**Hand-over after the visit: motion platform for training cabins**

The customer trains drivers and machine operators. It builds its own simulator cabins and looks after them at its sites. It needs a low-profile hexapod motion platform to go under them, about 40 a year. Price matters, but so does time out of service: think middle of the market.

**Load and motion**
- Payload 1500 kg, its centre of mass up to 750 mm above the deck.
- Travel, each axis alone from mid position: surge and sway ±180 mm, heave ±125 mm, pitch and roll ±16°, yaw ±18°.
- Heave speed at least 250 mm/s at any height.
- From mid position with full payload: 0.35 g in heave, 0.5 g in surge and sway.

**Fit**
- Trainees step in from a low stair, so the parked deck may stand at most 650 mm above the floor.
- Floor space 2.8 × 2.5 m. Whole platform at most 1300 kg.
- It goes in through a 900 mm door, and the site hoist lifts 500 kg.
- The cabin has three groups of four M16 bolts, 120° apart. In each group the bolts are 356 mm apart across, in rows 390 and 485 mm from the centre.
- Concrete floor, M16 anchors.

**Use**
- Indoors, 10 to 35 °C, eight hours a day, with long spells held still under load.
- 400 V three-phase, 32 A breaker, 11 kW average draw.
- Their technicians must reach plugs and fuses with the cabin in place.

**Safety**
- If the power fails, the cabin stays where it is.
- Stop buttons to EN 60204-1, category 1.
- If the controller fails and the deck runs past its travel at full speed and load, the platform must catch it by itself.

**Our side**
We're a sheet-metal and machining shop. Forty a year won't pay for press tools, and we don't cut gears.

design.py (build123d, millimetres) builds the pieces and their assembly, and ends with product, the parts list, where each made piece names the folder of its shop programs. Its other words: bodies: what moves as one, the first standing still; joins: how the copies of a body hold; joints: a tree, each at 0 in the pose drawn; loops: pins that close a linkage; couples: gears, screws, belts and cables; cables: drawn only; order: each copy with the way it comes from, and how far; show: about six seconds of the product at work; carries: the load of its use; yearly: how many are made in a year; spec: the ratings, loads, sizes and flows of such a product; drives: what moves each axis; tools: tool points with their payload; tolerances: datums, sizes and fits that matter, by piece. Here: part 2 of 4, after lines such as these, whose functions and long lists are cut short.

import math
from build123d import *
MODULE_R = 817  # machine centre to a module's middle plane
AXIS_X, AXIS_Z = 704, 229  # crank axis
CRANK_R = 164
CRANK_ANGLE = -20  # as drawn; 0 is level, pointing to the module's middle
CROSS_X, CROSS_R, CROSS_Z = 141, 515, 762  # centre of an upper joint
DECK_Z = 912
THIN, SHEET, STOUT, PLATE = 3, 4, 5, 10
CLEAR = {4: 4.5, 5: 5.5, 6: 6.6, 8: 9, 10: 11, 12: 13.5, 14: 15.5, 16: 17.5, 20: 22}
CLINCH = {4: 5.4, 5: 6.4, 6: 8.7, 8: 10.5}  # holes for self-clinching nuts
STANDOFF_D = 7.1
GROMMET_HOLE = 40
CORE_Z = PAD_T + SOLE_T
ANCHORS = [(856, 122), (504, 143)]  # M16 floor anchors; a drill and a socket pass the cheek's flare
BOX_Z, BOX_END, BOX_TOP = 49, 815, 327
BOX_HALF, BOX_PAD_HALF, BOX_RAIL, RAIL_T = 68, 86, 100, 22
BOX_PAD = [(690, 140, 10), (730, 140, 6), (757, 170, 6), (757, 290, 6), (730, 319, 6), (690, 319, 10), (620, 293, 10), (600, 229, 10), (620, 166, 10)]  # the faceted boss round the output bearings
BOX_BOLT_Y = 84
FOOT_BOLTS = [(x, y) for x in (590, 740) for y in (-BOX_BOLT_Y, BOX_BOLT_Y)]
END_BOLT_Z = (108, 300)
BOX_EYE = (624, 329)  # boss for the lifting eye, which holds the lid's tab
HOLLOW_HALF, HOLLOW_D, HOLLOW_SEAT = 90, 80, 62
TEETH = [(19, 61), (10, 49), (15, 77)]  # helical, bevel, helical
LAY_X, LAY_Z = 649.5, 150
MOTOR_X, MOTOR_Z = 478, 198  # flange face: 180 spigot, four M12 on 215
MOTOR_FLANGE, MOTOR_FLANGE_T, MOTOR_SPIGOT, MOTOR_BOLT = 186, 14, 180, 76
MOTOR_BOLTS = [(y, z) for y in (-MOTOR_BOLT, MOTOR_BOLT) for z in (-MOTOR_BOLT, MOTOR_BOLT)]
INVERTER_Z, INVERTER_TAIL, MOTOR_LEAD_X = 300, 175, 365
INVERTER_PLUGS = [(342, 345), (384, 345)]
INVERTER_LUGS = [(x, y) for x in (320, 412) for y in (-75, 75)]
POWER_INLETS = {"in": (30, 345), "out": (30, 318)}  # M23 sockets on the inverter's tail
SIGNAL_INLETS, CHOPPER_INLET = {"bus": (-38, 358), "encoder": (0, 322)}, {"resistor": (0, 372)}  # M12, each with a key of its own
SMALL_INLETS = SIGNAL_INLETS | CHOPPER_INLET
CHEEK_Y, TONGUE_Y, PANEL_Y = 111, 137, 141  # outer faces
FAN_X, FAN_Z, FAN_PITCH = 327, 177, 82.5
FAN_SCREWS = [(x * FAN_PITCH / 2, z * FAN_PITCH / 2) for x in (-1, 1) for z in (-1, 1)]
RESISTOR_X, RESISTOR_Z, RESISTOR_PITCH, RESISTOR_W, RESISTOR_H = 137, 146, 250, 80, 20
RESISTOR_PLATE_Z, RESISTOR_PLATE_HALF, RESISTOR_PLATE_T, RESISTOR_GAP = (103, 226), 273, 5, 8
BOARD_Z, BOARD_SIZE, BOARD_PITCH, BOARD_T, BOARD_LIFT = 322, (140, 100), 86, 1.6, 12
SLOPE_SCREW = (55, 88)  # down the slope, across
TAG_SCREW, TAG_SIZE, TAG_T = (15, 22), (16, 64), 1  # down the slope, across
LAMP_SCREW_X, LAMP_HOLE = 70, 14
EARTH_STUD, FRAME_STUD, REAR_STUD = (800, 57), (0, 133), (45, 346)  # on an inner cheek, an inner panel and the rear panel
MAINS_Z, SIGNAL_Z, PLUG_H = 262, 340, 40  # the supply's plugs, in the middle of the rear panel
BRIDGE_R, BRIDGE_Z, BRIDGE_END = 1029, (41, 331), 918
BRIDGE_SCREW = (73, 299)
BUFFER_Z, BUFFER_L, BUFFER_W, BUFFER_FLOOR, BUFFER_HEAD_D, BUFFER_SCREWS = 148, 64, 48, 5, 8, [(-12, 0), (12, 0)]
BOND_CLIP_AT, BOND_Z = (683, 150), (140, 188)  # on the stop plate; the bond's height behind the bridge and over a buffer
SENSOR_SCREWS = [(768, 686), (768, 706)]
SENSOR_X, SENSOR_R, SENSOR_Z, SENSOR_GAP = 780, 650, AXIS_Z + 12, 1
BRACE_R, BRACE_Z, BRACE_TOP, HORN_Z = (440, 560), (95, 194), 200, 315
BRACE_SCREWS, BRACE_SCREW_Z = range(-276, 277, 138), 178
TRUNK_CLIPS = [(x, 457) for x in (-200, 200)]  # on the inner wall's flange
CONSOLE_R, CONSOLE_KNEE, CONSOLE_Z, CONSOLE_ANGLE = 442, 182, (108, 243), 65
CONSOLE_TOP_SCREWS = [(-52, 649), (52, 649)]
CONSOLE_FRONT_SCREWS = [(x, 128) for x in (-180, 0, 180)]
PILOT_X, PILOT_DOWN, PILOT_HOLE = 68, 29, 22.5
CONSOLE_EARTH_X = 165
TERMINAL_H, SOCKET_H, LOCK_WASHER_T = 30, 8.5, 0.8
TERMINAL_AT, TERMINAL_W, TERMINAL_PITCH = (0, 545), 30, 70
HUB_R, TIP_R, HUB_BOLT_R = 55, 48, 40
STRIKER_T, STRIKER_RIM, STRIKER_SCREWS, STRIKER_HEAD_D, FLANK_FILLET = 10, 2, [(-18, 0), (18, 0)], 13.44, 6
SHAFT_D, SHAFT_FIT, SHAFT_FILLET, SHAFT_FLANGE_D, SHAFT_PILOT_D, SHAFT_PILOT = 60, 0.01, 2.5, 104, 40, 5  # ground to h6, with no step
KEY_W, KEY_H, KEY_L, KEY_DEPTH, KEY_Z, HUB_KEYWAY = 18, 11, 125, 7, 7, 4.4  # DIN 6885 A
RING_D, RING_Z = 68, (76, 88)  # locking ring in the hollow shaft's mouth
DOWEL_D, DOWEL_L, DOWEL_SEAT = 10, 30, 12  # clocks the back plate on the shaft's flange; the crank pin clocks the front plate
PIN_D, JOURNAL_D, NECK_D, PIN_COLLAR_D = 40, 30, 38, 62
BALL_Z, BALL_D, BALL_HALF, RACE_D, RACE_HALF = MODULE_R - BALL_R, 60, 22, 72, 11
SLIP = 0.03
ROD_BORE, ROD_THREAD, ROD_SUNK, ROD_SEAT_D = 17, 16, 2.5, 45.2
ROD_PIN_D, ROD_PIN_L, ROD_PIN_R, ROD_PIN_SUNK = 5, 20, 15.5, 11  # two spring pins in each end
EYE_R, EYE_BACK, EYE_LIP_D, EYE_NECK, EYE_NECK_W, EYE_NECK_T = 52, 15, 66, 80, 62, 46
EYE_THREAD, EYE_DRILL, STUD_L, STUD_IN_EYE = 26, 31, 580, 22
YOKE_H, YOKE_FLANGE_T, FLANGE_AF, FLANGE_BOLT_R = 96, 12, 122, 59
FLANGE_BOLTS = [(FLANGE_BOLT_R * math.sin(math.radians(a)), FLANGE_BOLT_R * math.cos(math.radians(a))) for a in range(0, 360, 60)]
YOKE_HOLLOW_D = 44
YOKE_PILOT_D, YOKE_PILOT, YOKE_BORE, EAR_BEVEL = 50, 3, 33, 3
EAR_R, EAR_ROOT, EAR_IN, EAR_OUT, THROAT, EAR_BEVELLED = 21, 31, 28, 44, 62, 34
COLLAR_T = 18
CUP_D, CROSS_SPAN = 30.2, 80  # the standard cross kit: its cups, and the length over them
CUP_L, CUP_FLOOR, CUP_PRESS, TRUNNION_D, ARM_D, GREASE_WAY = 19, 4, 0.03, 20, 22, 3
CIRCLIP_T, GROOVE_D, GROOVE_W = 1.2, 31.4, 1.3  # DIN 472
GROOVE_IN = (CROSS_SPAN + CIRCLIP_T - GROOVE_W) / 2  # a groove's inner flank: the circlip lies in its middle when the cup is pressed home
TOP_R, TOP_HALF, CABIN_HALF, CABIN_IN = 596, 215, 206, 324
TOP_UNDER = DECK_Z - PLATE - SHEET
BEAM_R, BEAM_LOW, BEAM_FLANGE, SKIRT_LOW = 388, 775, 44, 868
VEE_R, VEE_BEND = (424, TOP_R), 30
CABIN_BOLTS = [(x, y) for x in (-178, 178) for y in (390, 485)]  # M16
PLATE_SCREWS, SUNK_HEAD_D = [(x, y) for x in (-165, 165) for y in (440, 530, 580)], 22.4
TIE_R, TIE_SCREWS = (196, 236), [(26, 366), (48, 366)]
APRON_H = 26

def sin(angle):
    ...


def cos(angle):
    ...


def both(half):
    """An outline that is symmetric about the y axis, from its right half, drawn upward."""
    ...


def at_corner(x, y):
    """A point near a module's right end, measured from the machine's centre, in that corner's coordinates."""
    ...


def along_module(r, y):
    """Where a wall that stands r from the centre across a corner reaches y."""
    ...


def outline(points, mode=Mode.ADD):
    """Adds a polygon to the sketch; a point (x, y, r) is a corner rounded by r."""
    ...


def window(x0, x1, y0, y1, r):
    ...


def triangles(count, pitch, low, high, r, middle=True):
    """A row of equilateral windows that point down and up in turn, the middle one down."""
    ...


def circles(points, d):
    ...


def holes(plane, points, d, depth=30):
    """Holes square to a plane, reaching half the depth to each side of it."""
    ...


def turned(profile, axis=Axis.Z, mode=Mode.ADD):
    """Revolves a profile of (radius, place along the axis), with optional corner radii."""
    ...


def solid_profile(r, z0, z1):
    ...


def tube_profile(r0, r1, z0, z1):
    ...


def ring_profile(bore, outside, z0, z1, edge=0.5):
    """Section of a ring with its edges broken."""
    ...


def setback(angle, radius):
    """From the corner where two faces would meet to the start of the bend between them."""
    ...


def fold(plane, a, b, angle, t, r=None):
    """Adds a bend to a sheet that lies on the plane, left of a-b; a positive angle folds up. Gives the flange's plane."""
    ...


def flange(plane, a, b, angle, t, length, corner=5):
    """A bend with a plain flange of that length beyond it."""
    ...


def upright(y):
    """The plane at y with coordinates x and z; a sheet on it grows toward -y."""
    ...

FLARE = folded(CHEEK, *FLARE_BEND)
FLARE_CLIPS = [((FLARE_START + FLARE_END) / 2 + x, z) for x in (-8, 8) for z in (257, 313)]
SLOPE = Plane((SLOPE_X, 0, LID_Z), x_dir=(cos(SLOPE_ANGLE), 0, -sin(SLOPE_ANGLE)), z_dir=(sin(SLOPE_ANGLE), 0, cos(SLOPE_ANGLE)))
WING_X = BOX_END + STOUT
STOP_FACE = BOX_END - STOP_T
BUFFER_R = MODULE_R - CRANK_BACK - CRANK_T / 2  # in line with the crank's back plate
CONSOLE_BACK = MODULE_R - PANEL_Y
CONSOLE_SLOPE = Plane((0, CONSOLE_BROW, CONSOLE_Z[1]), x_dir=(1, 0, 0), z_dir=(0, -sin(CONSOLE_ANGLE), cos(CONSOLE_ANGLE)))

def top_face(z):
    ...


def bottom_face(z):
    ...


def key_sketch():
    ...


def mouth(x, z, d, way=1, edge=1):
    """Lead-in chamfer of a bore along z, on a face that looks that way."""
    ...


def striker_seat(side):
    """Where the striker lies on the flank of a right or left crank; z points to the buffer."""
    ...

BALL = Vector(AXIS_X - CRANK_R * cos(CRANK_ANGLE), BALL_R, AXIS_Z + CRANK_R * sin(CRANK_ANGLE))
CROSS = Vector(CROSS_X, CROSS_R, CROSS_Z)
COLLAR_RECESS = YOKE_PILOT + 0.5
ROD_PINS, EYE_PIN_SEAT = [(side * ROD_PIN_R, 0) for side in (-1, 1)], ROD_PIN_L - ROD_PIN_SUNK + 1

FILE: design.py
def flange_sketch():
    outline([(FLANGE_AF / 2 / cos(30) * sin(a), FLANGE_AF / 2 / cos(30) * cos(a), 16) for a in range(0, 360, 60)])


def make_collar():
    with BuildPart() as collar:
        with BuildSketch():
            flange_sketch()
            circles([(0, 0)], CLEAR[ROD_THREAD])
            circles(FLANGE_BOLTS, CLEAR[10])
            circles(ROD_PINS, ROD_PIN_D)
        extrude(amount=COLLAR_T)
        holes(top_face(COLLAR_T), [(0, 0)], YOKE_PILOT_D, 2 * COLLAR_RECESS)
        mouth(0, COLLAR_T, YOKE_PILOT_D, edge=0.5)
        holes(Plane.XY, [(0, 0)], ROD_SEAT_D, 2 * ROD_SUNK)
        mouth(0, 0, ROD_SEAT_D, -1, 0.5)
    return collar.part


# ---- Upper joint: the centre of the cross is the origin, a yoke's flange lies at -z and its ears at y


def ear_sketch():
    root = YOKE_FLANGE_T - YOKE_H
    lean = math.degrees(math.atan((EAR_ROOT - EAR_R) / -root))
    Circle(EAR_R)
    outline(both([(EAR_ROOT, root), (EAR_R * cos(lean), EAR_R * sin(lean))]))


def ear_bevels():
    """What is taken off the ears' inner edges, so that two yokes clear each other at 50 degrees."""
    face = upright(EAR_IN + EAR_BEVEL)
    with BuildPart() as bevels:
        with BuildSketch(face), Locations((0, -EAR_BEVELLED)):
            Rectangle(FLANGE_AF, YOKE_H, align=(Align.CENTER, Align.MIN))
        extrude(amount=EAR_BEVEL + 2)
        with BuildSketch(face):
            ear_sketch()
        extrude(amount=EAR_BEVEL + 2, taper=45, mode=Mode.SUBTRACT)
        mirror(about=Plane.XZ)
    return bevels.part


def yoke_casting(stock=0):
    """The yoke as cast, with stock on the back of its flange."""
    root, bevels = YOKE_FLANGE_T - YOKE_H, ear_bevels()
    with BuildPart() as casting:
        with BuildSketch(Plane.XZ):
            ear_sketch()
        extrude(amount=EAR_OUT, both=True)
        with BuildSketch(top_face(root)):
            RectangleRounded(2 * EAR_ROOT + 2, 2 * EAR_OUT, 14)
        extrude(amount=YOKE_H + EAR_R, mode=Mode.INTERSECT)
        turned([(0, root), (EAR_OUT - 1, root), (EAR_OUT - 1, -THROAT - 4, 3), (0, -THROAT - 4)])
        with BuildSketch(Plane.YZ):
            outline(both([(EAR_IN, -THROAT, 16), (EAR_IN, 2 * EAR_R)]))
        extrude(amount=FLANGE_AF, both=True, mode=Mode.SUBTRACT)
        with BuildSketch(top_face(root)):
            flange_sketch()
        extrude(amount=-YOKE_FLANGE_T - stock)
        fillet(casting.faces().filter_by_position(Axis.Z, root, root)[0].inner_wires()[0].edges(), 3)
        ledges = casting.faces().filter_by(Plane.XY).filter_by_position(Axis.Z, -THROAT - 4.1, -THROAT - 3.9)
        fillet(ledges.edges().filter_by(Axis.Y), 1.5)
        turned([(0, root - 2), (YOKE_HOLLOW_D / 2, root - 2, 10), (YOKE_HOLLOW_D / 2, -THROAT + 10), (0, -THROAT + 10)], mode=Mode.SUBTRACT)
        with BuildSketch(top_face(-YOKE_H)):
            Circle((YOKE_PILOT_D - 2 * SLIP) / 2 + stock)
        extrude(amount=-YOKE_PILOT - stock)
        add(bevels, mode=Mode.SUBTRACT)
    return casting.part


CUP_SEAT_D = CUP_D - CUP_PRESS


def make_yoke():
    with BuildPart() as part:
        add(yoke_casting())
        chamfer(part.edges().group_by(Axis.Z)[0], 0.5)
        holes(Plane.XZ, [(0, 0)], CUP_SEAT_D, FLANGE_AF)
        for side in (-1, 1):
            ear = Axis((0, 0, 0), (0, side, 0))
            turned([(0, EAR_OUT), (CUP_SEAT_D / 2 + 0.5, EAR_OUT), (CUP_SEAT_D / 2, EAR_OUT - 0.5), (0, EAR_OUT - 0.5)], ear, Mode.SUBTRACT)
            turned(solid_profile(GROOVE_D / 2, GROOVE_IN, GROOVE_IN + GROOVE_W), ear, Mode.SUBTRACT)
        holes(top_face(-YOKE_H), FLANGE_BOLTS, CLEAR[10])
        holes(top_face(-YOKE_H), [(0, 0)], YOKE_BORE)
    return part.part


# ---- Top frame: a weldment, measured from the machine's centre

SKIRT_ROOT = (BEAM_R - TOP_HALF * cos(30)) / sin(30)
VEE_TIP = CROSS_Z - CROSS_X + YOKE_H / sin(45)
VEE_INNER_TIP = VEE_TIP + PLATE / sin(45)


def thirds(points):
    """An outline that repeats at each of the three modules."""
    return [(p[0] * cos(a) - p[1] * sin(a), p[0] * sin(a) + p[1] * cos(a), *p[2:]) for a in (0, 120, 240) for p in points]


def tie_holes():
    return [(side * (r * cos(30) - x * sin(30)), r * sin(30) + x * cos(30)) for x, r in TIE_SCREWS for side in (-1, 1)]


def cabin_openings():
    circles(CABIN_BOLTS, CLEAR[16])
    circles(PLATE_SCREWS, CLEAR[10])
    for side in (-1, 1):
        window(side * 40, side * 110, 455, 565, 12)
        window(side * 40, side * 150, 350, 400, 12)


def make_deck():
    inside = along_module(BEAM_R - BEAM_FLANGE, CABIN_IN)
    with BuildPart() as deck:
        with BuildSketch(top_face(TOP_UNDER)) as plan:
            outline(thirds(both([(TOP_HALF, SKIRT_ROOT), (TOP_HALF, TOP_R, 3)])))
            outline(thirds(both([(inside, CABIN_IN, 20)])), Mode.SUBTRACT)
            with BuildSketch(mode=Mode.PRIVATE) as third:
                Rectangle(2 * TOP_R, 2 * TOP_R)
                cabin_openings()
                circles(tie_holes(), CLEAR[6])
            openings = [Face(wire) for wire in third.sketch.face().inner_wires()]
            for angle in (0, 120, 240):
                add([face.rotate(Axis.Z, angle) for face in openings], mode=Mode.SUBTRACT)
        extrude(plan.sketch, SHEET)
    return deck.part


def cabin_plate_blank():
    edge = BEAM_R - (TOP_HALF - CABIN_HALF)
    with BuildPart() as blank:
        with BuildSketch(top_face(TOP_UNDER + SHEET)):
            outline(both([(along_module(edge, CABIN_IN + 6), CABIN_IN + 6, 5), (CABIN_HALF, (edge - CABIN_HALF * cos(30)) / sin(30)), (CABIN_HALF, TOP_R)]))
            cabin_openings()
        extrude(amount=PLATE)
    return blank.part


def make_cabin_plate():
    with BuildPart() as plate:
        add(cabin_plate_blank())
        with Locations(top_face(DECK_Z)), Locations(*PLATE_SCREWS):
            CounterSinkHole(CLEAR[10] / 2, SUNK_HEAD_D / 2, PLATE, 90)
    return plate.part


def make_top_beam():
    face, back = upright(BEAM_R), setback(30, SHEET)
    half, low = at_corner(TOP_HALF, SKIRT_ROOT)[0] - back, BEAM_LOW + 2 * SHEET
    with BuildPart() as beam:
        with BuildSketch(face):
            outline(both([(half - 8, low), (half, low), (half, TOP_UNDER)]))
            triangles(5, 77, 808, 866, 3)
        extrude(amount=SHEET)
        flange(face, (8 - half, low), (half - 8, low), 90, SHEET, BEAM_FLANGE - 2 * SHEET)
        holes(top_face(BEAM_LOW), [(side * x, r) for x, r in TIE_SCREWS for side in (-1, 1)], CLEAR[6], 12)
        for side in (-1, 1):
            with BuildSketch(fold(face, *[(side * half, low), (side * half, TOP_UNDER)][::side], -30, SHEET)):
                end = half + TOP_R - SKIRT_ROOT - back
                outline([(side * half, low), (side * (half + 52), SKIRT_LOW, 8), (side * end, SKIRT_LOW, 6), (side * end, TOP_UNDER), (side * half, TOP_UNDER)])
            extrude(amount=SHEET)
    return beam.part


def make_cross_wall():
    far = CABIN_IN + 6 + SHEET
    half = along_module(BEAM_R - SHEET, far)
    with BuildPart() as wall:
        with BuildSketch(upright(far)):
            outline(both([(half - 50, BEAM_LOW + 4, 4), (half - 42, BEAM_LOW + 14, 4), (half, BEAM_LOW + 14), (half, TOP_UNDER)]))
            triangles(5, 77, 808, 866, 3)
        extrude(amount=SHEET)
    return wall.part


def yoke_seat(side):
    """Where an upper yoke's flange lies on the V bracket; z points to the cross."""
    toward = Vector(side * sin(45), 0, -cos(45))
    return Plane(Vector(side * CROSS_X, CROSS_R, CROSS_Z) - toward * YOKE_H, x_dir=Vector(0, 1, 0).cross(toward), z_dir=toward)


def make_vee_bracket():
    reach, outer = TOP_UNDER - VEE_INNER_TIP, PLATE * sin(45)
    with BuildPart() as bracket:
        with BuildSketch(upright(VEE_R[1] - SHEET)):
            outline(both([(0, VEE_TIP, VEE_BEND + PLATE), (reach + outer, TOP_UNDER - outer), (reach, TOP_UNDER), (0, VEE_INNER_TIP, VEE_BEND)]))
        extrude(amount=VEE_R[1] - VEE_R[0] - 2 * SHEET)
        for side in (-1, 1):
            holes(yoke_seat(side), FLANGE_BOLTS, 10, 2 * PLATE + 2)
            holes(yoke_seat(side), [(0, 0)], YOKE_PILOT_D + 0.3, 2 * PLATE + 2)
    return bracket.part


def make_vee_end():
    with BuildPart() as end:
        with BuildSketch(upright(0)):
            tip = (VEE_BEND + PLATE) * (1 / sin(45) - 1)
            outline(both([(tip, VEE_TIP + tip, 6), (TOP_UNDER - VEE_TIP - 7, TOP_UNDER - 7), (TOP_UNDER - VEE_TIP - 7, TOP_UNDER)]))
            outline(both([(0, 808, 12), (54, 862, 6)]), Mode.SUBTRACT)
        extrude(amount=SHEET)
    return end.part


def make_apron():
    with BuildPart() as apron:
        with BuildSketch(upright(TOP_R + SHEET)):
            with Locations((0, DECK_Z - APRON_H / 2)):
                RectangleRounded(2 * CABIN_HALF, APRON_H, 2)
            with Locations((0, TOP_UNDER + SHEET / 2)), GridLocations(370, 0, 2, 1):
                SlotOverall(10, SHEET, mode=Mode.SUBTRACT)
        extrude(amount=SHEET)
    return apron.part


def make_tie():
    with BuildPart() as tie:
        with BuildSketch():
            outline(both([(along_module(BEAM_R - 10, y), y, 3) for y in TIE_R]))
            circles(tie_holes(), CLEAR[6])
        extrude(amount=SHEET)
    return tie.part


# ---- Bought: gearbox. Its gears are drawn as their pitch surfaces

OUTPUT_AXIS = Axis((AXIS_X, 0, AXIS_Z), (0, 1, 0))
LAY_AXIS = Axis((LAY_X, 0, LAY_Z), (0, 1, 0))
BEVEL_AXIS = Axis((0, 0, LAY_Z), (1, 0, 0))
MOTOR_AXIS = Axis((0, 0, MOTOR_Z), (1, 0, 0))
RATIOS = [wheel / pinion for pinion, wheel in TEETH]
MESH_GAP = 0.4
FIRST_PINION_R = (MOTOR_Z - LAY_Z) / (1 + RATIOS[0])
LAY_PINION_R = math.hypot(AXIS_X - LAY_X, AXIS_Z - LAY_Z) / (1 + RATIOS[2])
BEVEL_R = (54, 36)
FIRST_STAGE_X, BEVEL_BEARING_X, LAY_BEARING_Y, MAIN_BEARING_Y = (497, 517), (522, 566), 52, 54
SMALL_BEARING, MAIN_BEARING, MOTOR_BEARING = (25, 52, 16), (HOLLOW_D, 110, 20), (30, 62, 16)
RUN = 0.04


def revolved(profile, axis=Axis.Z):
    with BuildPart() as part:
        turned(profile, axis)
    return part.part


def make_gearbox_case():
    rail, flange_back = BOX_END - RAIL_T, MOTOR_X + MOTOR_FLANGE_T
    with BuildPart() as case:
        with BuildSketch(Plane.XZ):
            outline([(530, 100, 10), (570, BOX_Z + 6, 10), (BOX_END - 3, BOX_Z + 6, 6), (BOX_END - 3, 320, 24), (680, 320, 60), (595, 298, 40), (530, 280, 10)])
        extrude(amount=BOX_HALF, both=True)
        fillet([e for e in case.edges() if abs(abs(e.center().Y) - BOX_HALF) < 0.01], 5)
        turned([(0, flange_back), (96, flange_back), (96, 570, 20), (60, 610), (0, 610)], MOTOR_AXIS)
        with BuildSketch(Plane.YZ.offset(MOTOR_X)):
            with Locations((0, MOTOR_Z)):
                RectangleRounded(MOTOR_FLANGE + 6, MOTOR_FLANGE + 6, 14)
        extrude(amount=MOTOR_FLANGE_T)
        with BuildSketch(Plane.XZ):
            outline(BOX_PAD)
        extrude(amount=BOX_PAD_HALF, both=True)
        turned(solid_profile(75, -HOLLOW_HALF, HOLLOW_HALF), OUTPUT_AXIS)
        turned(solid_profile(35, -76, 76), LAY_AXIS)
        for y in (BOX_RAIL, 38 - BOX_RAIL):
            with BuildSketch(upright(y)):
                outline([(555, BOX_Z), (788, BOX_Z), (788, BOX_Z + RAIL_T, 4), (555, BOX_Z + RAIL_T, 4)])
                outline([(rail, 74, 3), (BOX_END, 74), (BOX_END, 146), (BOX_END - 8, 156), (BOX_END - 8, 256), (BOX_END, 264), (BOX_END, BOX_TOP), (rail, BOX_TOP, 4)])
                outline([(655, BOX_Z + 5), (667, BOX_Z + 5), (667, 120), (655, 120)])
            extrude(amount=38)
        with Locations((BOX_EYE[0], 0, BOX_EYE[1] - 17)):
            Cylinder(17, 34)
        turned(solid_profile(9, BOX_END - 8, BOX_END - 0.5), Axis((0, 0, 122), (1, 0, 0)))  # oil plug
        holes(Plane.YZ.offset(BOX_END), [(0, 122)], 8, 7)
        with BuildSketch(Plane.XZ):
            outline([(584, BOX_Z + 15, 10), (BOX_END - 12, BOX_Z + 15, 10), (BOX_END - 12, 311, 16), (684, 311, 50), (610, 291), (535, 272, 6), (535, 190, 6), (584, 190, 6)])
        extrude(amount=MAIN_BEARING_Y, both=True, mode=Mode.SUBTRACT)
        turned([(0, MOTOR_X), (MOTOR_SPIGOT / 2, MOTOR_X), (MOTOR_SPIGOT / 2, MOTOR_X + 5), (87, MOTOR_X + 5), (87, 520), (0, 520)], MOTOR_AXIS, Mode.SUBTRACT)
        turned(solid_profile(SMALL_BEARING[1] / 2, 515, 590), BEVEL_AXIS, Mode.SUBTRACT)
        turned(solid_profile(SMALL_BEARING[1] / 2, -70, 70), LAY_AXIS, Mode.SUBTRACT)
        turned(solid_profile(MAIN_BEARING[1] / 2, -HOLLOW_HALF, HOLLOW_HALF), OUTPUT_AXIS, Mode.SUBTRACT)
        holes(top_face(BOX_Z), FOOT_BOLTS, CLEAR[14], 2 * RAIL_T)
        holes(Plane.YZ.offset(BOX_END), [(y, z) for y in (-BOX_BOLT_Y, BOX_BOLT_Y) for z in END_BOLT_Z], CLEAR[14], 2 * RAIL_T)
        holes(Plane.YZ.offset(MOTOR_X), [(y, MOTOR_Z + z) for y, z in MOTOR_BOLTS], 12, 2 * MOTOR_FLANGE_T)
        holes(top_face(BOX_EYE[1]), [(BOX_EYE[0], 0)], 10, 40)
    return case.part


def make_gearbox_cap():
    """Sold with the gearbox; the rubber rim by which it grips in the outer seal's bore isn't drawn"""
    with BuildPart() as cap:
        with BuildSketch(bottom_face(-HOLLOW_HALF)):
            outline([(84 * sin(a), 84 * cos(a), 45) for a in range(0, 360, 45)])
        extrude(amount=15)
        chamfer(cap.edges().group_by(Axis.Z)[0], 3)
        turned(solid_profile(MAIN_BEARING[1] / 2, -HOLLOW_HALF, 3 - HOLLOW_HALF))
        turned(solid_profile(MAIN_BEARING[1] / 2 - 3, -HOLLOW_HALF - 12, 3 - HOLLOW_HALF), mode=Mode.SUBTRACT)
    return cap.part


def make_hollow_shaft():
    r, bore, mouth_r = HOLLOW_D / 2, SHAFT_D / 2, RING_D / 2
    with BuildPart() as shaft:
        turned([(bore, -HOLLOW_SEAT), (mouth_r, -HOLLOW_SEAT), (mouth_r, -HOLLOW_HALF), (r, -HOLLOW_HALF), (r, HOLLOW_HALF), (mouth_r + 1, HOLLOW_HALF), (mouth_r, HOLLOW_HALF - 1),
                (mouth_r, RING_Z[0]), (bore + 0.5, RING_Z[0]), (bore, RING_Z[0] - 0.5)])
        Box(SHAFT_D + 2 * HUB_KEYWAY, KEY_W + 0.02, 2 * HOLLOW_HALF, mode=Mode.SUBTRACT)
    return shaft.part


def make_locking_ring():
    """Two conical rings, one in the other, drawn as one and as tightened"""
    return revolved(ring_profile(SHAFT_D - SHAFT_FIT, RING_D, *RING_Z, 0.3))


def make_output_wheel():
    r, hub = LAY_PINION_R * RATIOS[2] - MESH_GAP, HOLLOW_D / 2
    return revolved([(hub, 18), (r, 18), (r, 50), (r - 14, 50), (r - 16, 42), (hub + 12, 42), (hub + 10, 50), (hub, 50)], OUTPUT_AXIS)


def make_lay_shaft():
    (big, small), seat, end = BEVEL_R, (SMALL_BEARING[0] - RUN) / 2, LAY_BEARING_Y + SMALL_BEARING[2]
    shoulder = LAY_BEARING_Y - 0.1
    return revolved([(0, -end), (seat, -end), (seat, -shoulder), (LAY_PINION_R, -shoulder), (LAY_PINION_R, -34), (big - 4, -34), (big, -big / RATIOS[1]), (small, -small / RATIOS[1]),
                     (small - 4, -18), (LAY_PINION_R, -18), (LAY_PINION_R, shoulder), (seat, shoulder), (seat, end), (0, end)], LAY_AXIS)


def make_bevel_shaft():
    (x0, x1), seat, wheel = FIRST_STAGE_X, (SMALL_BEARING[0] - RUN) / 2, FIRST_PINION_R * RATIOS[0] - MESH_GAP
    pinion = [(r / RATIOS[1] - MESH_GAP, LAY_X - r) for r in BEVEL_R]
    heel, toe = BEVEL_BEARING_X[0] - 0.1, BEVEL_BEARING_X[1] + SMALL_BEARING[2] + 0.1
    return revolved([(0, x0), (wheel, x0), (wheel, x1), (15, x1), (15, heel), (seat, heel), (seat, toe), (pinion[0][0], toe), *pinion, (0, pinion[1][1])], BEVEL_AXIS)


def make_input_pinion():
    return revolved(tube_profile(8, FIRST_PINION_R, *FIRST_STAGE_X), MOTOR_AXIS)

def bearing(bore, outside, width):
    """A rolling bearing as one ring, with the gap between its races sunk into both faces."""
    a, b = bore / 2, outside / 2
    p, q = a + (b - a) * 0.3, b - (b - a) * 0.3
    return revolved([(a, 0), (p, 0), (p, 2), (q, 2), (q, 0), (b, 0), (b, width), (q, width), (q, width - 2), (p, width - 2), (p, width), (a, width)])


def make_gear_bearing():
    return bearing(*SMALL_BEARING)


def make_main_cup():
    _, outside, width = MAIN_BEARING
    return revolved([(52, 0), (outside / 2, 0), (outside / 2, width), (48, width)])


def make_main_cone():
    bore, _, width = MAIN_BEARING
    return revolved([(bore / 2, 0), (52 - RUN, 0), (48 - RUN, width), (bore / 2, width)])


def make_shaft_seal():
    lip, rim = HOLLOW_D / 2 + RUN, MAIN_BEARING[1] / 2
    return revolved([(lip, 0), (lip + 2, 0), (lip + 3, 5), (rim - 3, 5), (rim - 3, 0), (rim, 0), (rim, 7), (lip, 7)])


# ---- Bought: motor with brake and encoder, and the inverter on top of it

SHELL_X, COWL_X, BRAKE_X, ENCODER_X = (236, MOTOR_X - MOTOR_FLANGE_T), (25, 250), (180, 236), (135, 180)
MOTOR_BEARING_X, STACK_X, COWL_R = (238, 460), (285, 425), 98
COWL_CABLE_X, COWL_HOLE, COWL_WALL, ROTOR_R, BLOWER_X = 105, 36, 1.5, 38, (44, 78)


def make_motor_housing():
    tail, front = SHELL_X
    with BuildPart() as housing:
        turned(solid_profile(85, tail, front), MOTOR_AXIS)
        with BuildSketch(Plane.YZ.offset(tail)):
            with Locations((0, MOTOR_Z)), PolarLocations(88, 16, 11.25):
                Rectangle(17, 4)
        extrude(amount=front - tail)
        with BuildSketch(Plane.YZ.offset(front)):
            with Locations((0, MOTOR_Z)):
                RectangleRounded(MOTOR_FLANGE, MOTOR_FLANGE, 14)
        extrude(amount=MOTOR_FLANGE_T)
        turned(solid_profile((MOTOR_SPIGOT - RUN) / 2, MOTOR_X, MOTOR_X + 4), MOTOR_AXIS)
        with BuildSketch(Plane.YZ.offset(310)):
            outline(both([(45, MOTOR_Z + 60), (45, INVERTER_Z - 10), (84, INVERTER_Z - 10), (84, INVERTER_Z)]))
        extrude(amount=115)
        turned(solid_profile(78, 256, 456), MOTOR_AXIS, Mode.SUBTRACT)
        turned([(0, tail), (MOTOR_BEARING[1] / 2, tail), (MOTOR_BEARING[1] / 2, MOTOR_X - 2), (16, MOTOR_X - 2), (16, MOTOR_X + 4), (0, MOTOR_X + 4)], MOTOR_AXIS, Mode.SUBTRACT)
        holes(Plane.YZ.offset(front), [(y, MOTOR_Z + z) for y, z in MOTOR_BOLTS], CLEAR[12])
        holes(top_face(INVERTER_Z), INVERTER_LUGS, 6, 20)
        holes(top_face(INVERTER_Z), [(MOTOR_LEAD_X, 0)], 30, 60)
    return housing.part


def make_motor_stator():
    a, b = STACK_X
    bore, coil = ROTOR_R + 0.4, ROTOR_R + 4
    return revolved([(bore, a), (coil, a), (coil, a - 22, 6), (72, a - 22, 6), (72, a), (78, a), (78, b), (72, b), (72, b + 22, 6), (coil, b + 22, 6), (coil, b), (bore, b)], MOTOR_AXIS)


def make_motor_rotor():
    seat, (a, b) = (MOTOR_BEARING[0] - RUN) / 2, STACK_X
    back, front = MOTOR_BEARING_X[0] + MOTOR_BEARING[2] + 0.1, MOTOR_BEARING_X[1] - 0.1
    return revolved([(0, 145), (6, 145), (6, 182), (12, 182), (12, 222), (60, 222), (60, 230), (seat, 230), (seat, back), (18, back), (18, a), (ROTOR_R, a), (ROTOR_R, b), (18, b), (18, front),
                     (seat, front), (seat, FIRST_STAGE_X[0] - 6), (11, FIRST_STAGE_X[0]), (8, FIRST_STAGE_X[0]), (8, FIRST_STAGE_X[1]), (0, FIRST_STAGE_X[1])], MOTOR_AXIS)


def make_motor_bearing():
    return bearing(*MOTOR_BEARING)


def make_motor_brake():
    a, b = BRAKE_X
    return revolved([(14, a), (72, a), (75, a + 3), (75, b), (20, b), (20, 230.2), (62, 230.2), (62, 221.8), (14, 221.8)], MOTOR_AXIS)


def make_motor_encoder():
    a, b = ENCODER_X
    return revolved([(0, a), (26, a), (29, a + 3), (29, b), (6.1, b), (6.1, 143), (0, 143)], MOTOR_AXIS)


def make_motor_cowl():
    (tail, mouth_x), wall = COWL_X, COWL_WALL
    with BuildPart() as cowl:
        turned([(0, tail), (COWL_R, tail, 22), (COWL_R, 158), (COWL_R - 0.8, 160), (COWL_R, 162), (COWL_R, mouth_x), (COWL_R - wall, mouth_x), (COWL_R - wall, tail + wall, 22 - wall), (0, tail + wall)], MOTOR_AXIS)
        with BuildSketch(Plane.YZ.offset(tail)):
            with Locations((0, MOTOR_Z)), GridLocations(0, 16, 1, 7):
                SlotOverall(100, 8)
        extrude(amount=wall, mode=Mode.SUBTRACT)
        holes(top_face(MOTOR_Z + COWL_R), [(COWL_CABLE_X, 0)], COWL_HOLE)
    return cowl.part


def make_cowl_grommet():
    with BuildPart() as grommet:
        turned(tube_profile(COWL_R - COWL_WALL - 2, COWL_R + 2, *COWL_X), MOTOR_AXIS)
        with Locations((COWL_CABLE_X, 0, MOTOR_Z + COWL_R)):
            Cylinder(COWL_HOLE / 2 + 3, 30, mode=Mode.INTERSECT)
            Cylinder(COWL_HOLE / 2 - 2, 30, mode=Mode.SUBTRACT)
        add(make_motor_cowl(), mode=Mode.SUBTRACT)
    return grommet.part


def make_motor_blower():
    """Cools the motor at standstill too: it draws through the cowl's grille and blows along the fins"""
    (a, b), rim, shroud = BLOWER_X, COWL_R - COWL_WALL, 72
    with BuildPart() as blower:
        turned([(shroud, a + 4), (rim, a + 4), (rim, a + 12), (rim - 2, a + 12), (rim - 2, a + 6), (shroud + 2, a + 6), (shroud + 2, b), (shroud, b)], MOTOR_AXIS)
        turned([(0, a), (28, a, 4), (28, b), (0, b)], MOTOR_AXIS)
        with BuildSketch(Plane.YZ.offset(b)), Locations((0, MOTOR_Z)), PolarLocations(shroud * 0.7, 4, 45):
            Rectangle(shroud * 0.63, 5)
        extrude(amount=-4)
        with Locations(*(Pos(a + 15, 0, MOTOR_Z) * Rot(k * 360 / 7, 0, 0) * Pos(0, 0, 46) * Rot(0, 0, 35) for k in range(7))):
            Box(1.5, 30, 46)
    return blower.part


INVERTER_X, INVERTER_HALF, INVERTER_SPLIT = (INVERTER_TAIL, 430), 65, 384
INLETS, INLET_L, STRIP_X = POWER_INLETS | SMALL_INLETS, 14, 206
POWER_PLUG, SMALL_PLUG, PLUG_THREAD = (23, 13, 26.5, 42), (12, 9, 16, 30), 8  # thread, cable way, outside, length behind the socket


def inverter_sketch(wall=0):
    with Locations((sum(INVERTER_X) / 2, 0)):
        RectangleRounded(INVERTER_X[1] - INVERTER_X[0] - 2 * wall, 2 * (INVERTER_HALF - wall), 10 - wall)


def make_inverter_housing():
    with BuildPart() as housing:
        with BuildSketch(top_face(INVERTER_Z)):
            inverter_sketch()
            with Locations((246, 0)), GridLocations(13, 0, 10, 1):  # cooling fins
                Rectangle(4, 172)
        extrude(amount=INVERTER_SPLIT - INVERTER_Z)
        with BuildSketch(top_face(INVERTER_Z)):
            with Locations(*((x, 0) for x, y in INVERTER_LUGS if y > 0)):
                RectangleRounded(18, 168, 6)
            circles(INVERTER_LUGS, CLEAR[6])
        extrude(amount=8)
        holes(upright(INVERTER_HALF), INVERTER_PLUGS, 25, 10)
        for name, (y, z) in INLETS.items():
            axis, (d, way, _, _) = Axis((0, y, z), (1, 0, 0)), POWER_PLUG if name in POWER_INLETS else SMALL_PLUG
            turned(solid_profile(d / 2, INVERTER_TAIL - INLET_L, INVERTER_TAIL + 1), axis)
            turned(solid_profile(way / 2, INVERTER_TAIL - INLET_L, INVERTER_TAIL + 6), axis, Mode.SUBTRACT)
        with BuildSketch(top_face(INVERTER_Z + 5)):
            inverter_sketch(4)
        extrude(amount=INVERTER_SPLIT, mode=Mode.SUBTRACT)
        holes(top_face(INVERTER_Z), [(MOTOR_LEAD_X, 0)], 30, 12)
    return housing.part


def make_inverter_plug():
    """Blind plug in a spare M25 cable entry."""
    return revolved([(0, -4), (12.5, -4), (12.5, 0), (16, 0), (16, 4, 1.5), (0, 4)])


def cable_plug(d, way, outside, length):
    r = outside / 2
    return revolved([(way / 2, 0), (d / 2, 0), (d / 2, -PLUG_THREAD), (r, -PLUG_THREAD), (r, 6), (r - 1, 6), (r - 1, 0.7 * length), (way / 2 + 2, length), (way / 2, length)])


def make_inverter_stage():
    """Power module, link capacitors and power terminals"""
    with BuildPart() as stage:
        with Locations((265, 0, INVERTER_Z + 15)):
            Box(100, 60, 20)
        with Locations((275, 0, INVERTER_Z + 26)):
            Box(140, 112, 2)
        with Locations((310, 0, INVERTER_Z + 52)), GridLocations(34, 40, 2, 2):
            Cylinder(15, 50)
        with Locations((STRIP_X + 10, 18, INVERTER_Z + 44)):
            Box(20, 60, 68)
    return stage.part


def make_inverter_control():
    """The 24 V control card with its terminals, which stands on the power board"""
    with BuildPart() as card:
        with Locations((STRIP_X + 42, -42, INVERTER_Z + 52)):
            Box(80, 2, 50)
        with Locations((STRIP_X + 6, *INLETS["bus"])):
            Box(12, 14, 30)
    return card.part


def make_inverter_cover():
    with BuildPart() as cover:
        with BuildSketch(top_face(INVERTER_SPLIT)):
            inverter_sketch()
        extrude(amount=24)
        fillet(cover.edges().group_by(Axis.Z)[-1], 8)
        with BuildSketch(top_face(INVERTER_SPLIT)):
            inverter_sketch(4)
        extrude(amount=19, mode=Mode.SUBTRACT)
    return cover.part


# ---- Bought: bearings of the legs, electrics and fasteners


def make_joint_ball():
    r = BALL_D / 2 - RUN
    with BuildPart() as ball:
        Sphere(r)
        Cylinder(r + 1, 2 * BALL_HALF, mode=Mode.INTERSECT)
        Cylinder(JOURNAL_D / 2, 2 * BALL_HALF, mode=Mode.SUBTRACT)
        for side in (-1, 1):
            mouth(0, side * BALL_HALF, JOURNAL_D, side)
    return ball.part


def make_joint_race():
    with BuildPart() as race:
        Cylinder(RACE_D / 2, 2 * RACE_HALF)
        Sphere(BALL_D / 2, mode=Mode.SUBTRACT)
    return race.part


def make_cross():
    """One forging; its grease ways join all four cups."""
    tip, shoulder, journal, arm = CROSS_SPAN / 2 - CUP_FLOOR - RUN, CROSS_SPAN / 2 - CUP_L - RUN, TRUNNION_D / 2, ARM_D / 2
    half = [(arm, shoulder), (journal, shoulder), (journal, tip - 1), (journal - 1, tip), (0, tip)]
    with BuildPart() as cross:
        turned([(0, -arm - 1), (16, -arm - 1, 3), (16, arm + 1, 3), (0, arm + 1)])
        for axis in (Axis.X, Axis.Y):
            turned([*((r, -z) for r, z in reversed(half)), *half], axis)
        for plane in (Plane.XZ, Plane.YZ):
            holes(plane, [(0, 0)], GREASE_WAY, CROSS_SPAN)
    return cross.part


def make_needle_bearing():
    """A closed cup with a flush grease nipple; its needles and lip seal are drawn as one with it"""
    bore, r, floor = (TRUNNION_D + RUN) / 2, CUP_D / 2, CUP_L - CUP_FLOOR
    return revolved([(bore, 0), (r - 2, 0), (r - 1, 2.5), (r, 3.5), (r, CUP_L - 0.5), (r - 0.5, CUP_L), (4, CUP_L), (GREASE_WAY / 2, CUP_L - 2.5), (0, CUP_L - 2.5), (0, floor), (bore, floor)])


def make_circlip():
    outer, lug, width, gap = GROOVE_D / 2, 4.8, 3, 5.5
    with BuildPart() as clip:
        with BuildSketch():
            Circle(outer)
            with Locations((0, -0.2 * width)):
                Circle(outer - 0.8 * width, mode=Mode.SUBTRACT)
            with Locations((0, -outer + 1)):
                RectangleRounded(gap + 9, 2 * lug, 1)
            Circle(outer, mode=Mode.INTERSECT)
            Rectangle(gap, 2 * outer, align=(Align.CENTER, Align.MAX), mode=Mode.SUBTRACT)
            circles([(side * (gap / 2 + 2), lug - outer - 1) for side in (-1, 1)], 2)
        extrude(amount=CIRCLIP_T)
    return clip.part


def make_rod_pin():
    r, wall = (ROD_PIN_D + RUN) / 2, 1
    with BuildPart() as pin:
        turned([(r - wall, 0), (r - 0.5, 0), (r, 1), (r, ROD_PIN_L - 1), (r - 0.5, ROD_PIN_L), (r - wall, ROD_PIN_L)])
        Box(ROD_PIN_D, 0.6, 2 * ROD_PIN_L, align=(Align.MIN, Align.CENTER, Align.CENTER), mode=Mode.SUBTRACT)
    return pin.part


def make_key():
    with BuildPart() as key:
        with BuildSketch(Plane.YZ.offset(SHAFT_D / 2 - KEY_DEPTH)):
            key_sketch()
        extrude(amount=KEY_H)
    return key.part


def make_dowel():
    r = DOWEL_D / 2
    return revolved([(0, 0), (r - 1, 0), (r, 1), (r, DOWEL_L - 1), (r - 1, DOWEL_L), (0, DOWEL_L)])


def make_stud():
    r = ROD_THREAD / 2
    return revolved([(0, -STUD_L), (r - 0.6, -STUD_L), (r, 0.6 - STUD_L), (r, 0), (0, 0)])


FAN_SIDE, FAN_T, FAN_FLANGE, FAN_BORE, FAN_HUB = 92, 25, 4, 88, 37


def make_fan_frame():
    with BuildPart() as frame:
        with BuildSketch(Plane.XY, top_face(FAN_T - FAN_FLANGE)):
            RectangleRounded(FAN_SIDE, FAN_SIDE, 4)
            circles(FAN_SCREWS, 4.3)
        extrude(amount=FAN_FLANGE)
        turned(solid_profile(FAN_SIDE / 2 - 0.2, 0, FAN_T))
        turned(solid_profile(FAN_BORE / 2, 0, FAN_T), mode=Mode.SUBTRACT)
        with BuildSketch():
            Circle(FAN_HUB / 2)
            with PolarLocations(31, 4):
                Rectangle(28, 4)
        extrude(amount=3)
    return frame.part


def make_fan_rotor():
    with BuildPart() as rotor:
        turned([(0, 3), (FAN_HUB / 2, 3), (FAN_HUB / 2, FAN_T - 1, 2), (0, FAN_T - 1)])
        with Locations(*(Rot(0, 0, k * 360 / 7) * Pos(28, 0, 14) * Rot(50, 0, 0) for k in range(7))):
            Box(28, 22, 1.2)
    return rotor.part


RESISTOR_SCREWS = [(x * RESISTOR_PITCH / 2, y * RESISTOR_W / 4) for x in (-1, 1) for y in (-1, 1)]


def make_resistor():
    with BuildPart() as resistor:
        with BuildSketch():
            Rectangle(RESISTOR_PITCH + 15, RESISTOR_W)
            circles(RESISTOR_SCREWS, CLEAR[4])
        extrude(amount=2)
        with Locations((0, 0, RESISTOR_H / 2)):
            Box(RESISTOR_PITCH - 20, RESISTOR_W, RESISTOR_H)
        with Locations((0, 0, RESISTOR_H)), GridLocations(0, 10, 1, 7):
            Box(RESISTOR_PITCH, 4, 5, mode=Mode.SUBTRACT)
    return resistor.part


def make_resistor_spacer():
    return revolved(tube_profile(CLEAR[4] / 2, 6, 0, RESISTOR_GAP))


def make_lamp_base():
    with BuildPart() as base:
        with BuildSketch():
            RectangleRounded(204, 48, 16)
        extrude(amount=18)
        fillet(base.edges().group_by(Axis.Z)[-1], 6)
        holes(Plane.XY, [(-LAMP_SCREW_X, 0), (LAMP_SCREW_X, 0)], 5, 20)
        turned(solid_profile(LAMP_HOLE / 2 - 0.2, -THIN - 3, 0))  # bush for the lead
        holes(Plane.XY, [(0, 0)], 5, 20)
    return base.part


def make_lamp_lens():
    with BuildPart() as lens:
        with BuildSketch(top_face(18)):
            RectangleRounded(188, 35, 9)
        extrude(amount=10)
        fillet(lens.edges().group_by(Axis.Z)[-1], 3)
        with Locations((0, 0, 28)), GridLocations(0, 8, 1, 3):
            Box(190, 2, 3, mode=Mode.SUBTRACT)
    return lens.part


SENSOR_L = 35


def make_sensor():
    return revolved(solid_profile(6, 0, SENSOR_L))


def make_grommet():
    bore, waist, lip = GROMMET_HOLE / 2 - 3, GROMMET_HOLE / 2, GROMMET_HOLE / 2 + 3
    return revolved([(bore, -2, 1), (lip, -2, 1), (lip, 0), (waist, 0), (waist, SHEET), (lip, SHEET), (lip, SHEET + 2, 1), (bore, SHEET + 2, 1)])


def make_pilot_lamp():
    return revolved([(0, -32), (10, -32), (10, -16), (11, -16), (11, 0), (17, 0), (17, 5, 3), (0, 7)])


def panel_plug(thread):
    """With a closed back shell, which grips the cables."""
    r = thread / 2
    return revolved([(0, PLUG_H), (r - 2, PLUG_H), (r - 2, 14), (r, 14), (r, 0), (r + 6, 0), (r + 6, -5), (r - 2, -5), (r - 2, 10), (0, 10)])


def make_terminal_block():
    with BuildPart() as block:
        with BuildSketch():
            RectangleRounded(TERMINAL_PITCH + 14, TERMINAL_W, 3)
            circles([(side * TERMINAL_PITCH / 2, 0) for side in (-1, 1)], CLEAR[4])
        extrude(amount=4)
        with Locations((0, 0, TERMINAL_H / 2)), GridLocations(10, 0, 6, 1):
            Box(9.4, TERMINAL_W, TERMINAL_H)
    return block.part


SOCKET_HEADS = {4: (7, 3), 5: (8.5, 4), 6: (10, 5), 8: (13, 6), 10: (16, 8), 12: (18, 10), 14: (21, 12), 16: (24, 14)}  # across the head, key
BUTTON_HEADS = {4: (7.6, 2.2, 2.5), 5: (9.5, 2.75, 3), 6: (10.5, 3.3, 4), 8: (14, 4.4, 5)}  # across, high, key
NUTS = {4: (7, 3.2), 5: (8, 4.7), 6: (10, 5.2), 8: (13, 6.8), 10: (16, 8.4), 14: (21, 12.8), 16: (24, 14.8)}  # across flats, high
NYLON_NUT_H = {4: 5, 6: 7, 10: 11.4, 14: 17}
CLINCH_NUTS = {4: (7.9, 2, 0.9), 5: (8.7, 2, 0.9), 6: (11, 4, 0.9), 8: (12.7, 5.5, 2.2)}  # across, high, shank
WASHERS = {14: (28, 2.5), 16: (30, 3)}  # across, thick
WASHER_T = WASHERS[14][1]


def screw(d, length, head, high, key):
    with BuildPart() as part:
        turned([(0, -length), (d / 2 - 0.5, -length), (d / 2, 0.5 - length), (d / 2, 0), *head, (0, high)])
        with BuildSketch(top_face(high)):
            RegularPolygon(key / 2, 6, major_radius=False)
        extrude(amount=-0.55 * high, mode=Mode.SUBTRACT)
    return part.part


def cap_screw(d, length):
    r, key = SOCKET_HEADS[d][0] / 2, SOCKET_HEADS[d][1]
    return screw(d, length, [(r, 0), (r, 0.9 * d), (r - 0.1 * d, d)], d, key)


def button_screw(d, length):
    across, high, key = BUTTON_HEADS[d]
    return screw(d, length, [(across / 2, 0), (across / 2, 0.15 * high), (0.42 * across, 0.6 * high), (0.65 * key, high)], high, key)


def sunk_screw(d, length, head=SUNK_HEAD_D):
    with BuildPart() as part:
        turned([(0, -length), (d / 2 - 1, -length), (d / 2, 1 - length), (d / 2, (d - head) / 2), (head / 2, 0), (0, 0)])
        with BuildSketch():
            RegularPolygon(0.3 * d, 6, major_radius=False)
        extrude(amount=-0.4 * d, mode=Mode.SUBTRACT)
    return part.part


def set_screw(d, length):
    return revolved([(0, -length), (d / 2 - 0.6, -length), (d / 2, 0.6 - length), (d / 2, 0), (d / 4, 0), (d / 4, -2), (0, -2)])


def nut(d, flats=None, high=None):
    with BuildPart() as part:
        with BuildSketch():
            RegularPolygon((flats or NUTS[d][0]) / 2, 6, major_radius=False)
            circles([(0, 0)], d)
        extrude(amount=high or NUTS[d][1])
    return part.part


def nylon_nut(d):
    flats, high = NUTS[d]
    with BuildPart() as part:
        add(nut(d))
        turned([(d / 2, high), (0.47 * flats, high), (0.4 * flats, NYLON_NUT_H[d]), (d / 2, NYLON_NUT_H[d])])
    return part.part


def clinch_nut(d):
    """As set; the sheet's metal flows into a groove of its shank, which isn't drawn"""
    across, high, shank = CLINCH_NUTS[d]
    return revolved([(d / 2, -shank), (CLINCH[d] / 2, -shank), (CLINCH[d] / 2, 0), (across / 2, 0), (across / 2, high), (d / 2, high)])


LUG_T, LUG_BARREL_D, LUG_L = 1, 5.6, 19


def ring_lug(d):
    """Crimp ring terminal for 6 mm2; the wire leaves along x."""
    with BuildPart() as lug:
        with BuildSketch():
            Circle(d / 2 + 3.5)
            Rectangle(LUG_L - 5, LUG_BARREL_D - 1, align=(Align.MIN, Align.CENTER))
            circles([(0, 0)], d + 0.4)
        extrude(amount=LUG_T)
        turned(tube_profile(LUG_BARREL_D / 2 - LUG_T, LUG_BARREL_D / 2, LUG_L - 6, LUG_L), Axis((0, 0, LUG_BARREL_D / 2), (1, 0, 0)))
    return lug.part


BOND_D, POWER_D, BUS_D, MAINS_D, CHOPPER_D = 5, 12, 8, 15, 8
TRUNK_D = POWER_D + BUS_D + 1
CLIP_W, CLIP_T, CLIP_BEND, CLIP_GAP = 10, 1.2, 1, 0.2
CLIP_H = 2 * CLIP_T + CLIP_GAP  # of its two legs


def clip_reach(d):
    """From the axis of what a P-clip holds to its screw."""
    return d / 2 + 8


def p_clip(d, screw):
    """The screw stands at the origin, and the loop lies along x."""
    r, b, end = (d + CLIP_T) / 2, CLIP_BEND + CLIP_T / 2, -CLIP_W / 2  # to the middle of the band: the loop, the upper leg's bend
    x, zl, zu = clip_reach(d), r + CLIP_T / 2, CLIP_H - CLIP_T / 2
    fall = math.degrees(math.asin((zl - zu - b) / (r + b)))
    xb = x - (r + b) * cos(fall)
    with BuildPart() as band:
        with BuildLine(Plane.XZ) as path:
            Line((end, CLIP_T / 2), (x, CLIP_T / 2))
            CenterArc((x, zl), r, -90, 270 + fall)
            CenterArc((xb, zu + b), b, fall, -90 - fall)
            Line((xb, zu), (end, zu))
        with BuildSketch(Plane(origin=(end, 0, CLIP_T / 2), x_dir=(0, 1, 0), z_dir=(1, 0, 0))):
            Rectangle(CLIP_W, CLIP_T)
        sweep(path=path.line)
        Cylinder(screw / 2 + 0.2, 10, mode=Mode.SUBTRACT)
        fillet(band.edges().filter_by(Axis.Z).group_by(Axis.X)[0], 0.4 * CLIP_W)
    return band.part


def washer(d):
    return revolved(tube_profile(d / 2 + 0.5, WASHERS[d][0] / 2, 0, WASHERS[d][1]))


def lock_washer(d):
    return revolved(tube_profile(d / 2 + 0.2, d, 0, LOCK_WASHER_T))


def standoff(length):
    """Self-clinching, as set; its hexagon head, which lies sunk in the sheet, isn't drawn"""
    return revolved(tube_profile(2, STANDOFF_D / 2, 0, length))


# ---- Places. Modules are numbered from the rear, counterclockwise; each has a right leg, then a left one.

SIDES = (1, -1)
THIRDS = [Rot(0, 0, 120 * k) for k in range(3)]
MODULES = [third * Pos(0, MODULE_R, 0) for third in THIRDS]
CORNERS = [third * Rot(0, 0, -60) for third in THIRDS]  # at each module's right end
ENDS = [module * Rot(0, 0, 90 - 90 * side) for module in MODULES for side in SIDES]
LEGS = [(k, side) for k in range(3) for side in SIDES]
PANEL_SIDES = (Rot(0, 0, 0), Rot(0, 0, 180))
X, Y, Z = Vector(1, 0, 0), Vector(0, 1, 0), Vector(0, 0, 1)


def aim(point, toward, x=None):
    """A place at a point, with z toward a direction."""
    return Plane(point, x_dir=x, z_dir=toward).location


def each(outer, inner):
    return [a * b for a in outer for b in inner]


def on_face(plane, points, flip=False):
    return [plane.location * Pos(*p) * Rot(180 * flip, 0, 0) for p in points]


def leg_vector(k, side, vector):
    """A point or direction of the rear right leg, carried to another leg."""
    return Vector(side * vector.X, vector.Y, vector.Z).rotate(Axis.Z, 120 * k)


def legs(point, toward, x):
    return [aim(*(leg_vector(k, side, Vector(v)) for v in (point, toward, x))) for k, side in LEGS]


ROD_WAY = (CROSS - BALL).normalized()
PIVOT_WAY = Y.cross(ROD_WAY).normalized()  # of the lower yoke
EYE_WAY = PIVOT_WAY.cross(ROD_WAY)
CRANKS = legs((AXIS_X, MODULE_R, AXIS_Z), -Y, (-cos(CRANK_ANGLE), 0, sin(CRANK_ANGLE)))
PINS = each(CRANKS, [Pos(CRANK_R, 0, 0)])
EYES = legs(BALL, EYE_WAY, ROD_WAY)
LOWER_YOKES = legs(CROSS, ROD_WAY, EYE_WAY)
COLLARS = each(LOWER_YOKES, [Pos(0, 0, -YOKE_H - COLLAR_T)])
UPPER_YOKES = [third * yoke_seat(side).location * Pos(0, 0, YOKE_H) for third in THIRDS for side in SIDES]
CROSSES = legs(CROSS, PIVOT_WAY.cross(Y), PIVOT_WAY)
OUTPUTS = legs((AXIS_X, MODULE_R, AXIS_Z), -Y, Z)
INNER_PANELS = each(MODULES, PANEL_SIDES[1:])
FANS = each(MODULES, [aim((side * FAN_X, TONGUE_Y, FAN_Z), -Y, X) for side in SIDES])
RESISTORS = each(MODULES, [aim((side * RESISTOR_X, TONGUE_Y - RESISTOR_GAP - RESISTOR_PLATE_T, RESISTOR_Z), -Y, X) for side in SIDES])
BOARDS = each(MODULES, [aim((0, BOARD_LIFT - PANEL_Y, BOARD_Z), Y, -X)])
SENSORS = legs((AXIS_X + HUB_R + SENSOR_GAP, SENSOR_R, SENSOR_Z), X, Z)
CONSOLE = [Pos(0, 0, 0)]
PILOTS = on_face(CONSOLE_SLOPE, [(side * PILOT_X, -PILOT_DOWN) for side in SIDES])
CONSOLE_STUDS = on_face(CONSOLE_SLOPE, [(side * CONSOLE_EARTH_X, -PILOT_DOWN - 4) for side in SIDES])
FLIP = Rot(180, 0, 0)


def up(places, height, flip=False):
    return [place * Pos(0, 0, height) * Rot(180 * flip, 0, 0) for place in places]


def flare_clips():
    points = [(FLARE.from_local_coords(p), FLARE.z_dir) for p in FLARE_CLIPS]
    return [aim((p.X, side * p.Y, p.Z), (n.X, side * n.Y, n.Z)) for side in SIDES for p, n in points]


def in_ears(yokes, y):
    return each(yokes, [aim(Y * side * y, Y * side, X * side) for side in SIDES])


def on_inlets(inlets):
    return each(ENDS, [aim((INVERTER_TAIL - INLET_L, y, z), -X) for y, z in inlets.values()])


def end_bolts(lower_outer):
    """The bolts in the gearboxes' end faces: the one through the cheek's tab, or the three through the bridge."""
    points = [(y, z) for y in (-BOX_BOLT_Y, BOX_BOLT_Y) for z in END_BOLT_Z if ((y, z) == (BOX_BOLT_Y, END_BOLT_Z[0])) == lower_outer]
    return [aim(leg_vector(k, side, Vector(WING_X, MODULE_R + y, z)), leg_vector(k, side, X), Z) for k, side in LEGS for y, z in points]


def leg_points(points, toward):
    return [aim(leg_vector(k, side, Vector(p)), leg_vector(k, side, toward)) for k, side in LEGS for p in points]


FOOT_BOLT_PLACES = each(ENDS, on_face(top_face(CORE_Z), FOOT_BOLTS, True))
EARTH_LUGS = legs((EARTH_STUD[0], MODULE_R - CHEEK_Y, EARTH_STUD[1]), -Y, Z)
FRAME_LUG = [aim((FRAME_STUD[0], CONSOLE_BACK - THIN, FRAME_STUD[1]), -Y, X)]
REAR_LUG = [MODULES[0] * aim((REAR_STUD[0], TONGUE_Y - LOCK_WASHER_T, REAR_STUD[1]), -Y, -Z)]
BOND_CLIPS = legs((STOP_FACE, *BOND_CLIP_AT), -X, Y)
BRACE_CLIPS = each(CORNERS[:2], [aim((x, y, BRACE_Z[0] + SHEET), Z, Y) for x, y in TRUNK_CLIPS])
BUFFERS = legs((STOP_FACE, BUFFER_R, BUFFER_Z), -X, Z)
STRIKERS = [crank * striker_seat(side).location for crank, (_, side) in zip(CRANKS, LEGS)]
MAINS_PLACE, SIGNAL_PLACE = ([MODULES[0] * aim((0, PANEL_Y, z), -Y, X)] for z in (MAINS_Z, SIGNAL_Z))
RODS = each(EYES, [aim((EYE_NECK, 0, 0), X, Z)])
PLATE_SCREW_PLACES = each(THIRDS, on_face(top_face(DECK_Z), PLATE_SCREWS))
COVER_LUG = [CONSOLE_STUDS[0] * Pos(0, 0, -THIN - LOCK_WASHER_T) * Rot(0, 180, 0)]
FAN_SCREW_PLACES = each(FANS, on_face(top_face(-SHEET), FAN_SCREWS, True))
LOW_TIE_SCREWS = each(THIRDS, on_face(top_face(BEAM_LOW), tie_holes(), True))
HIGH_TIE_SCREWS = each(THIRDS, on_face(top_face(TOP_UNDER + 2 * SHEET), tie_holes()))
BRIDGE_LID_SCREWS = each(CORNERS, on_face(upright(BRIDGE_R), [(side * BRIDGE_SCREW[0], BRIDGE_SCREW[1]) for side in SIDES], True))
BRACKET_SCREWS = leg_points([(x, y, BRIDGE_Z[1]) for x, y in SENSOR_SCREWS], Z)
BRACE_SCREW_PLACES = each(CORNERS, [aim((x, y, BRACE_SCREW_Z), way) for y, way in ((BRACE_R[0] - SHEET, -Y), (BRACE_R[1], Y)) for x in BRACE_SCREWS])
CONSOLE_COVER_SCREWS = on_face(top_face(CONSOLE_Z[1]), CONSOLE_TOP_SCREWS), on_face(upright(CONSOLE_R), CONSOLE_FRONT_SCREWS)
SLOPE_SCREWS = each(ENDS, on_face(SLOPE, [(SLOPE_SCREW[0], side * SLOPE_SCREW[1]) for side in SIDES]))
TAGS = each(ENDS, on_face(SLOPE, [(TAG_SCREW[0], 0)]))
TAG_SCREWS = each(TAGS, [Pos(0, side * TAG_SCREW[1], TAG_T) for side in SIDES])
PANELS = each(MODULES, PANEL_SIDES)
EYE_LOCK_L = 25

PLACES = {
    "Foot pad": each(ENDS, [Pos(x, side * y, 0) for x, y in ANCHORS for side in SIDES]),
    **dict.fromkeys(["Foot sole", "Foot core", "Foot top", "Gearbox seat", "End lid", "Gearbox case", "Output wheel", "Lay shaft", "Bevel shaft", "Input pinion", "Motor housing", "Motor stator",
                     "Motor rotor", "Motor brake", "Motor encoder", "Motor cowl", "Motor blower", "Cowl grommet", "Inverter housing", "Inverter stage", "Inverter control", "Inverter cover"], ENDS),
    **dict.fromkeys(["Outer cheek right", "Outer cheek left", "Module floor", "Middle lid", "Resistor plate"], MODULES),
    "Rear panel": MODULES[:1],
    "Outer panel": MODULES[1:],
    **dict.fromkeys(["Inner cheek right", "Inner cheek left", "Inner panel"], INNER_PANELS),
    **dict.fromkeys(["Bridge", "Bridge lid", "Brace inner wall", "Brace outer wall", "Brace cover", "Top beam"], CORNERS),
    **dict.fromkeys(["Sensor bracket right", "Sensor bracket left", "Cabin plate", "Cross wall", "Vee bracket", "Apron"], THIRDS),
    **dict.fromkeys(["Console tray", "Console cover", "Deck"], CONSOLE),
    **dict.fromkeys(["Crank shaft", "Crank front plate", "Locking ring", "Hollow shaft"], CRANKS),
    "Crank back plate": CRANKS[::2],
    "Crank back plate left": CRANKS[1::2],
    "Striker": STRIKERS,
    "Striker screw": each(STRIKERS, on_face(top_face(STRIKER_T), STRIKER_SCREWS)),
    "Shaft key": each(CRANKS, PANEL_SIDES),
    "Shaft sleeve": up(CRANKS, RING_Z[1]),
    **dict.fromkeys(["Rod eye", "Eye cover", "Joint race"], EYES),
    "Gearbox cap": OUTPUTS,
    "Main cup": each(OUTPUTS, [turn * Pos(0, 0, MAIN_BEARING_Y) for turn in (Rot(0, 0, 0), FLIP)]),
    "Main cone": each(OUTPUTS, [turn * Pos(0, 0, MAIN_BEARING_Y) for turn in (Rot(0, 0, 0), FLIP)]),
    "Shaft seal": each(OUTPUTS, [turn * Pos(0, 0, MAIN_BEARING_Y + MAIN_BEARING[2] + 0.5) for turn in (Rot(0, 0, 0), FLIP)]),

    "Gear bearing": each(ENDS, [*(aim((LAY_X, side * LAY_BEARING_Y, LAY_Z), Y * side) for side in SIDES), *(aim((x, 0, LAY_Z), X) for x in BEVEL_BEARING_X)]),
    "Motor bearing": each(ENDS, [aim((x, 0, MOTOR_Z), X) for x in MOTOR_BEARING_X]),
    "Motor screw": each(ENDS, [aim((SHELL_X[1], y, MOTOR_Z + z), -X) for y, z in MOTOR_BOLTS]),
    "Inverter plug": each(ENDS, on_face(upright(INVERTER_HALF), INVERTER_PLUGS, True)),
    "Power plug": on_inlets(POWER_INLETS),
    "Lead plug": on_inlets(SIGNAL_INLETS),
    "Resistor plug": on_inlets(CHOPPER_INLET),
    "Inverter screw": each(ENDS, on_face(top_face(INVERTER_Z + 8), INVERTER_LUGS)),
    "Foot bolt": FOOT_BOLT_PLACES,
    "Foot nut": up(FOOT_BOLT_PLACES, CORE_Z - BOX_Z - RAIL_T, True),
    "Tab washer": end_bolts(True),
    "Tab bolt": up(end_bolts(True), WASHER_T),
    "Tab nut": up(end_bolts(True), -STOUT - RAIL_T, True),
    "Bridge washer": end_bolts(False),
    "Bridge bolt": up(end_bolts(False), WASHER_T),
    "Bridge nut": up(end_bolts(False), -STOUT - RAIL_T, True),
    "Earth lug": EARTH_LUGS,
    "Earth stud": up(EARTH_LUGS, LUG_T),
    "Earth washer": up(EARTH_LUGS, -STOUT, True),
    "Earth nut": up(EARTH_LUGS, -STOUT - LOCK_WASHER_T, True),
    "Frame lug": FRAME_LUG,
    "Frame stud": up(FRAME_LUG, LUG_T),
    "Frame washer": up(FRAME_LUG, -THIN - SHEET, True),
    "Frame nut": up(FRAME_LUG, -THIN - SHEET - LOCK_WASHER_T, True),
    "Rear stud": up(REAR_LUG, -LOCK_WASHER_T - SHEET, True),
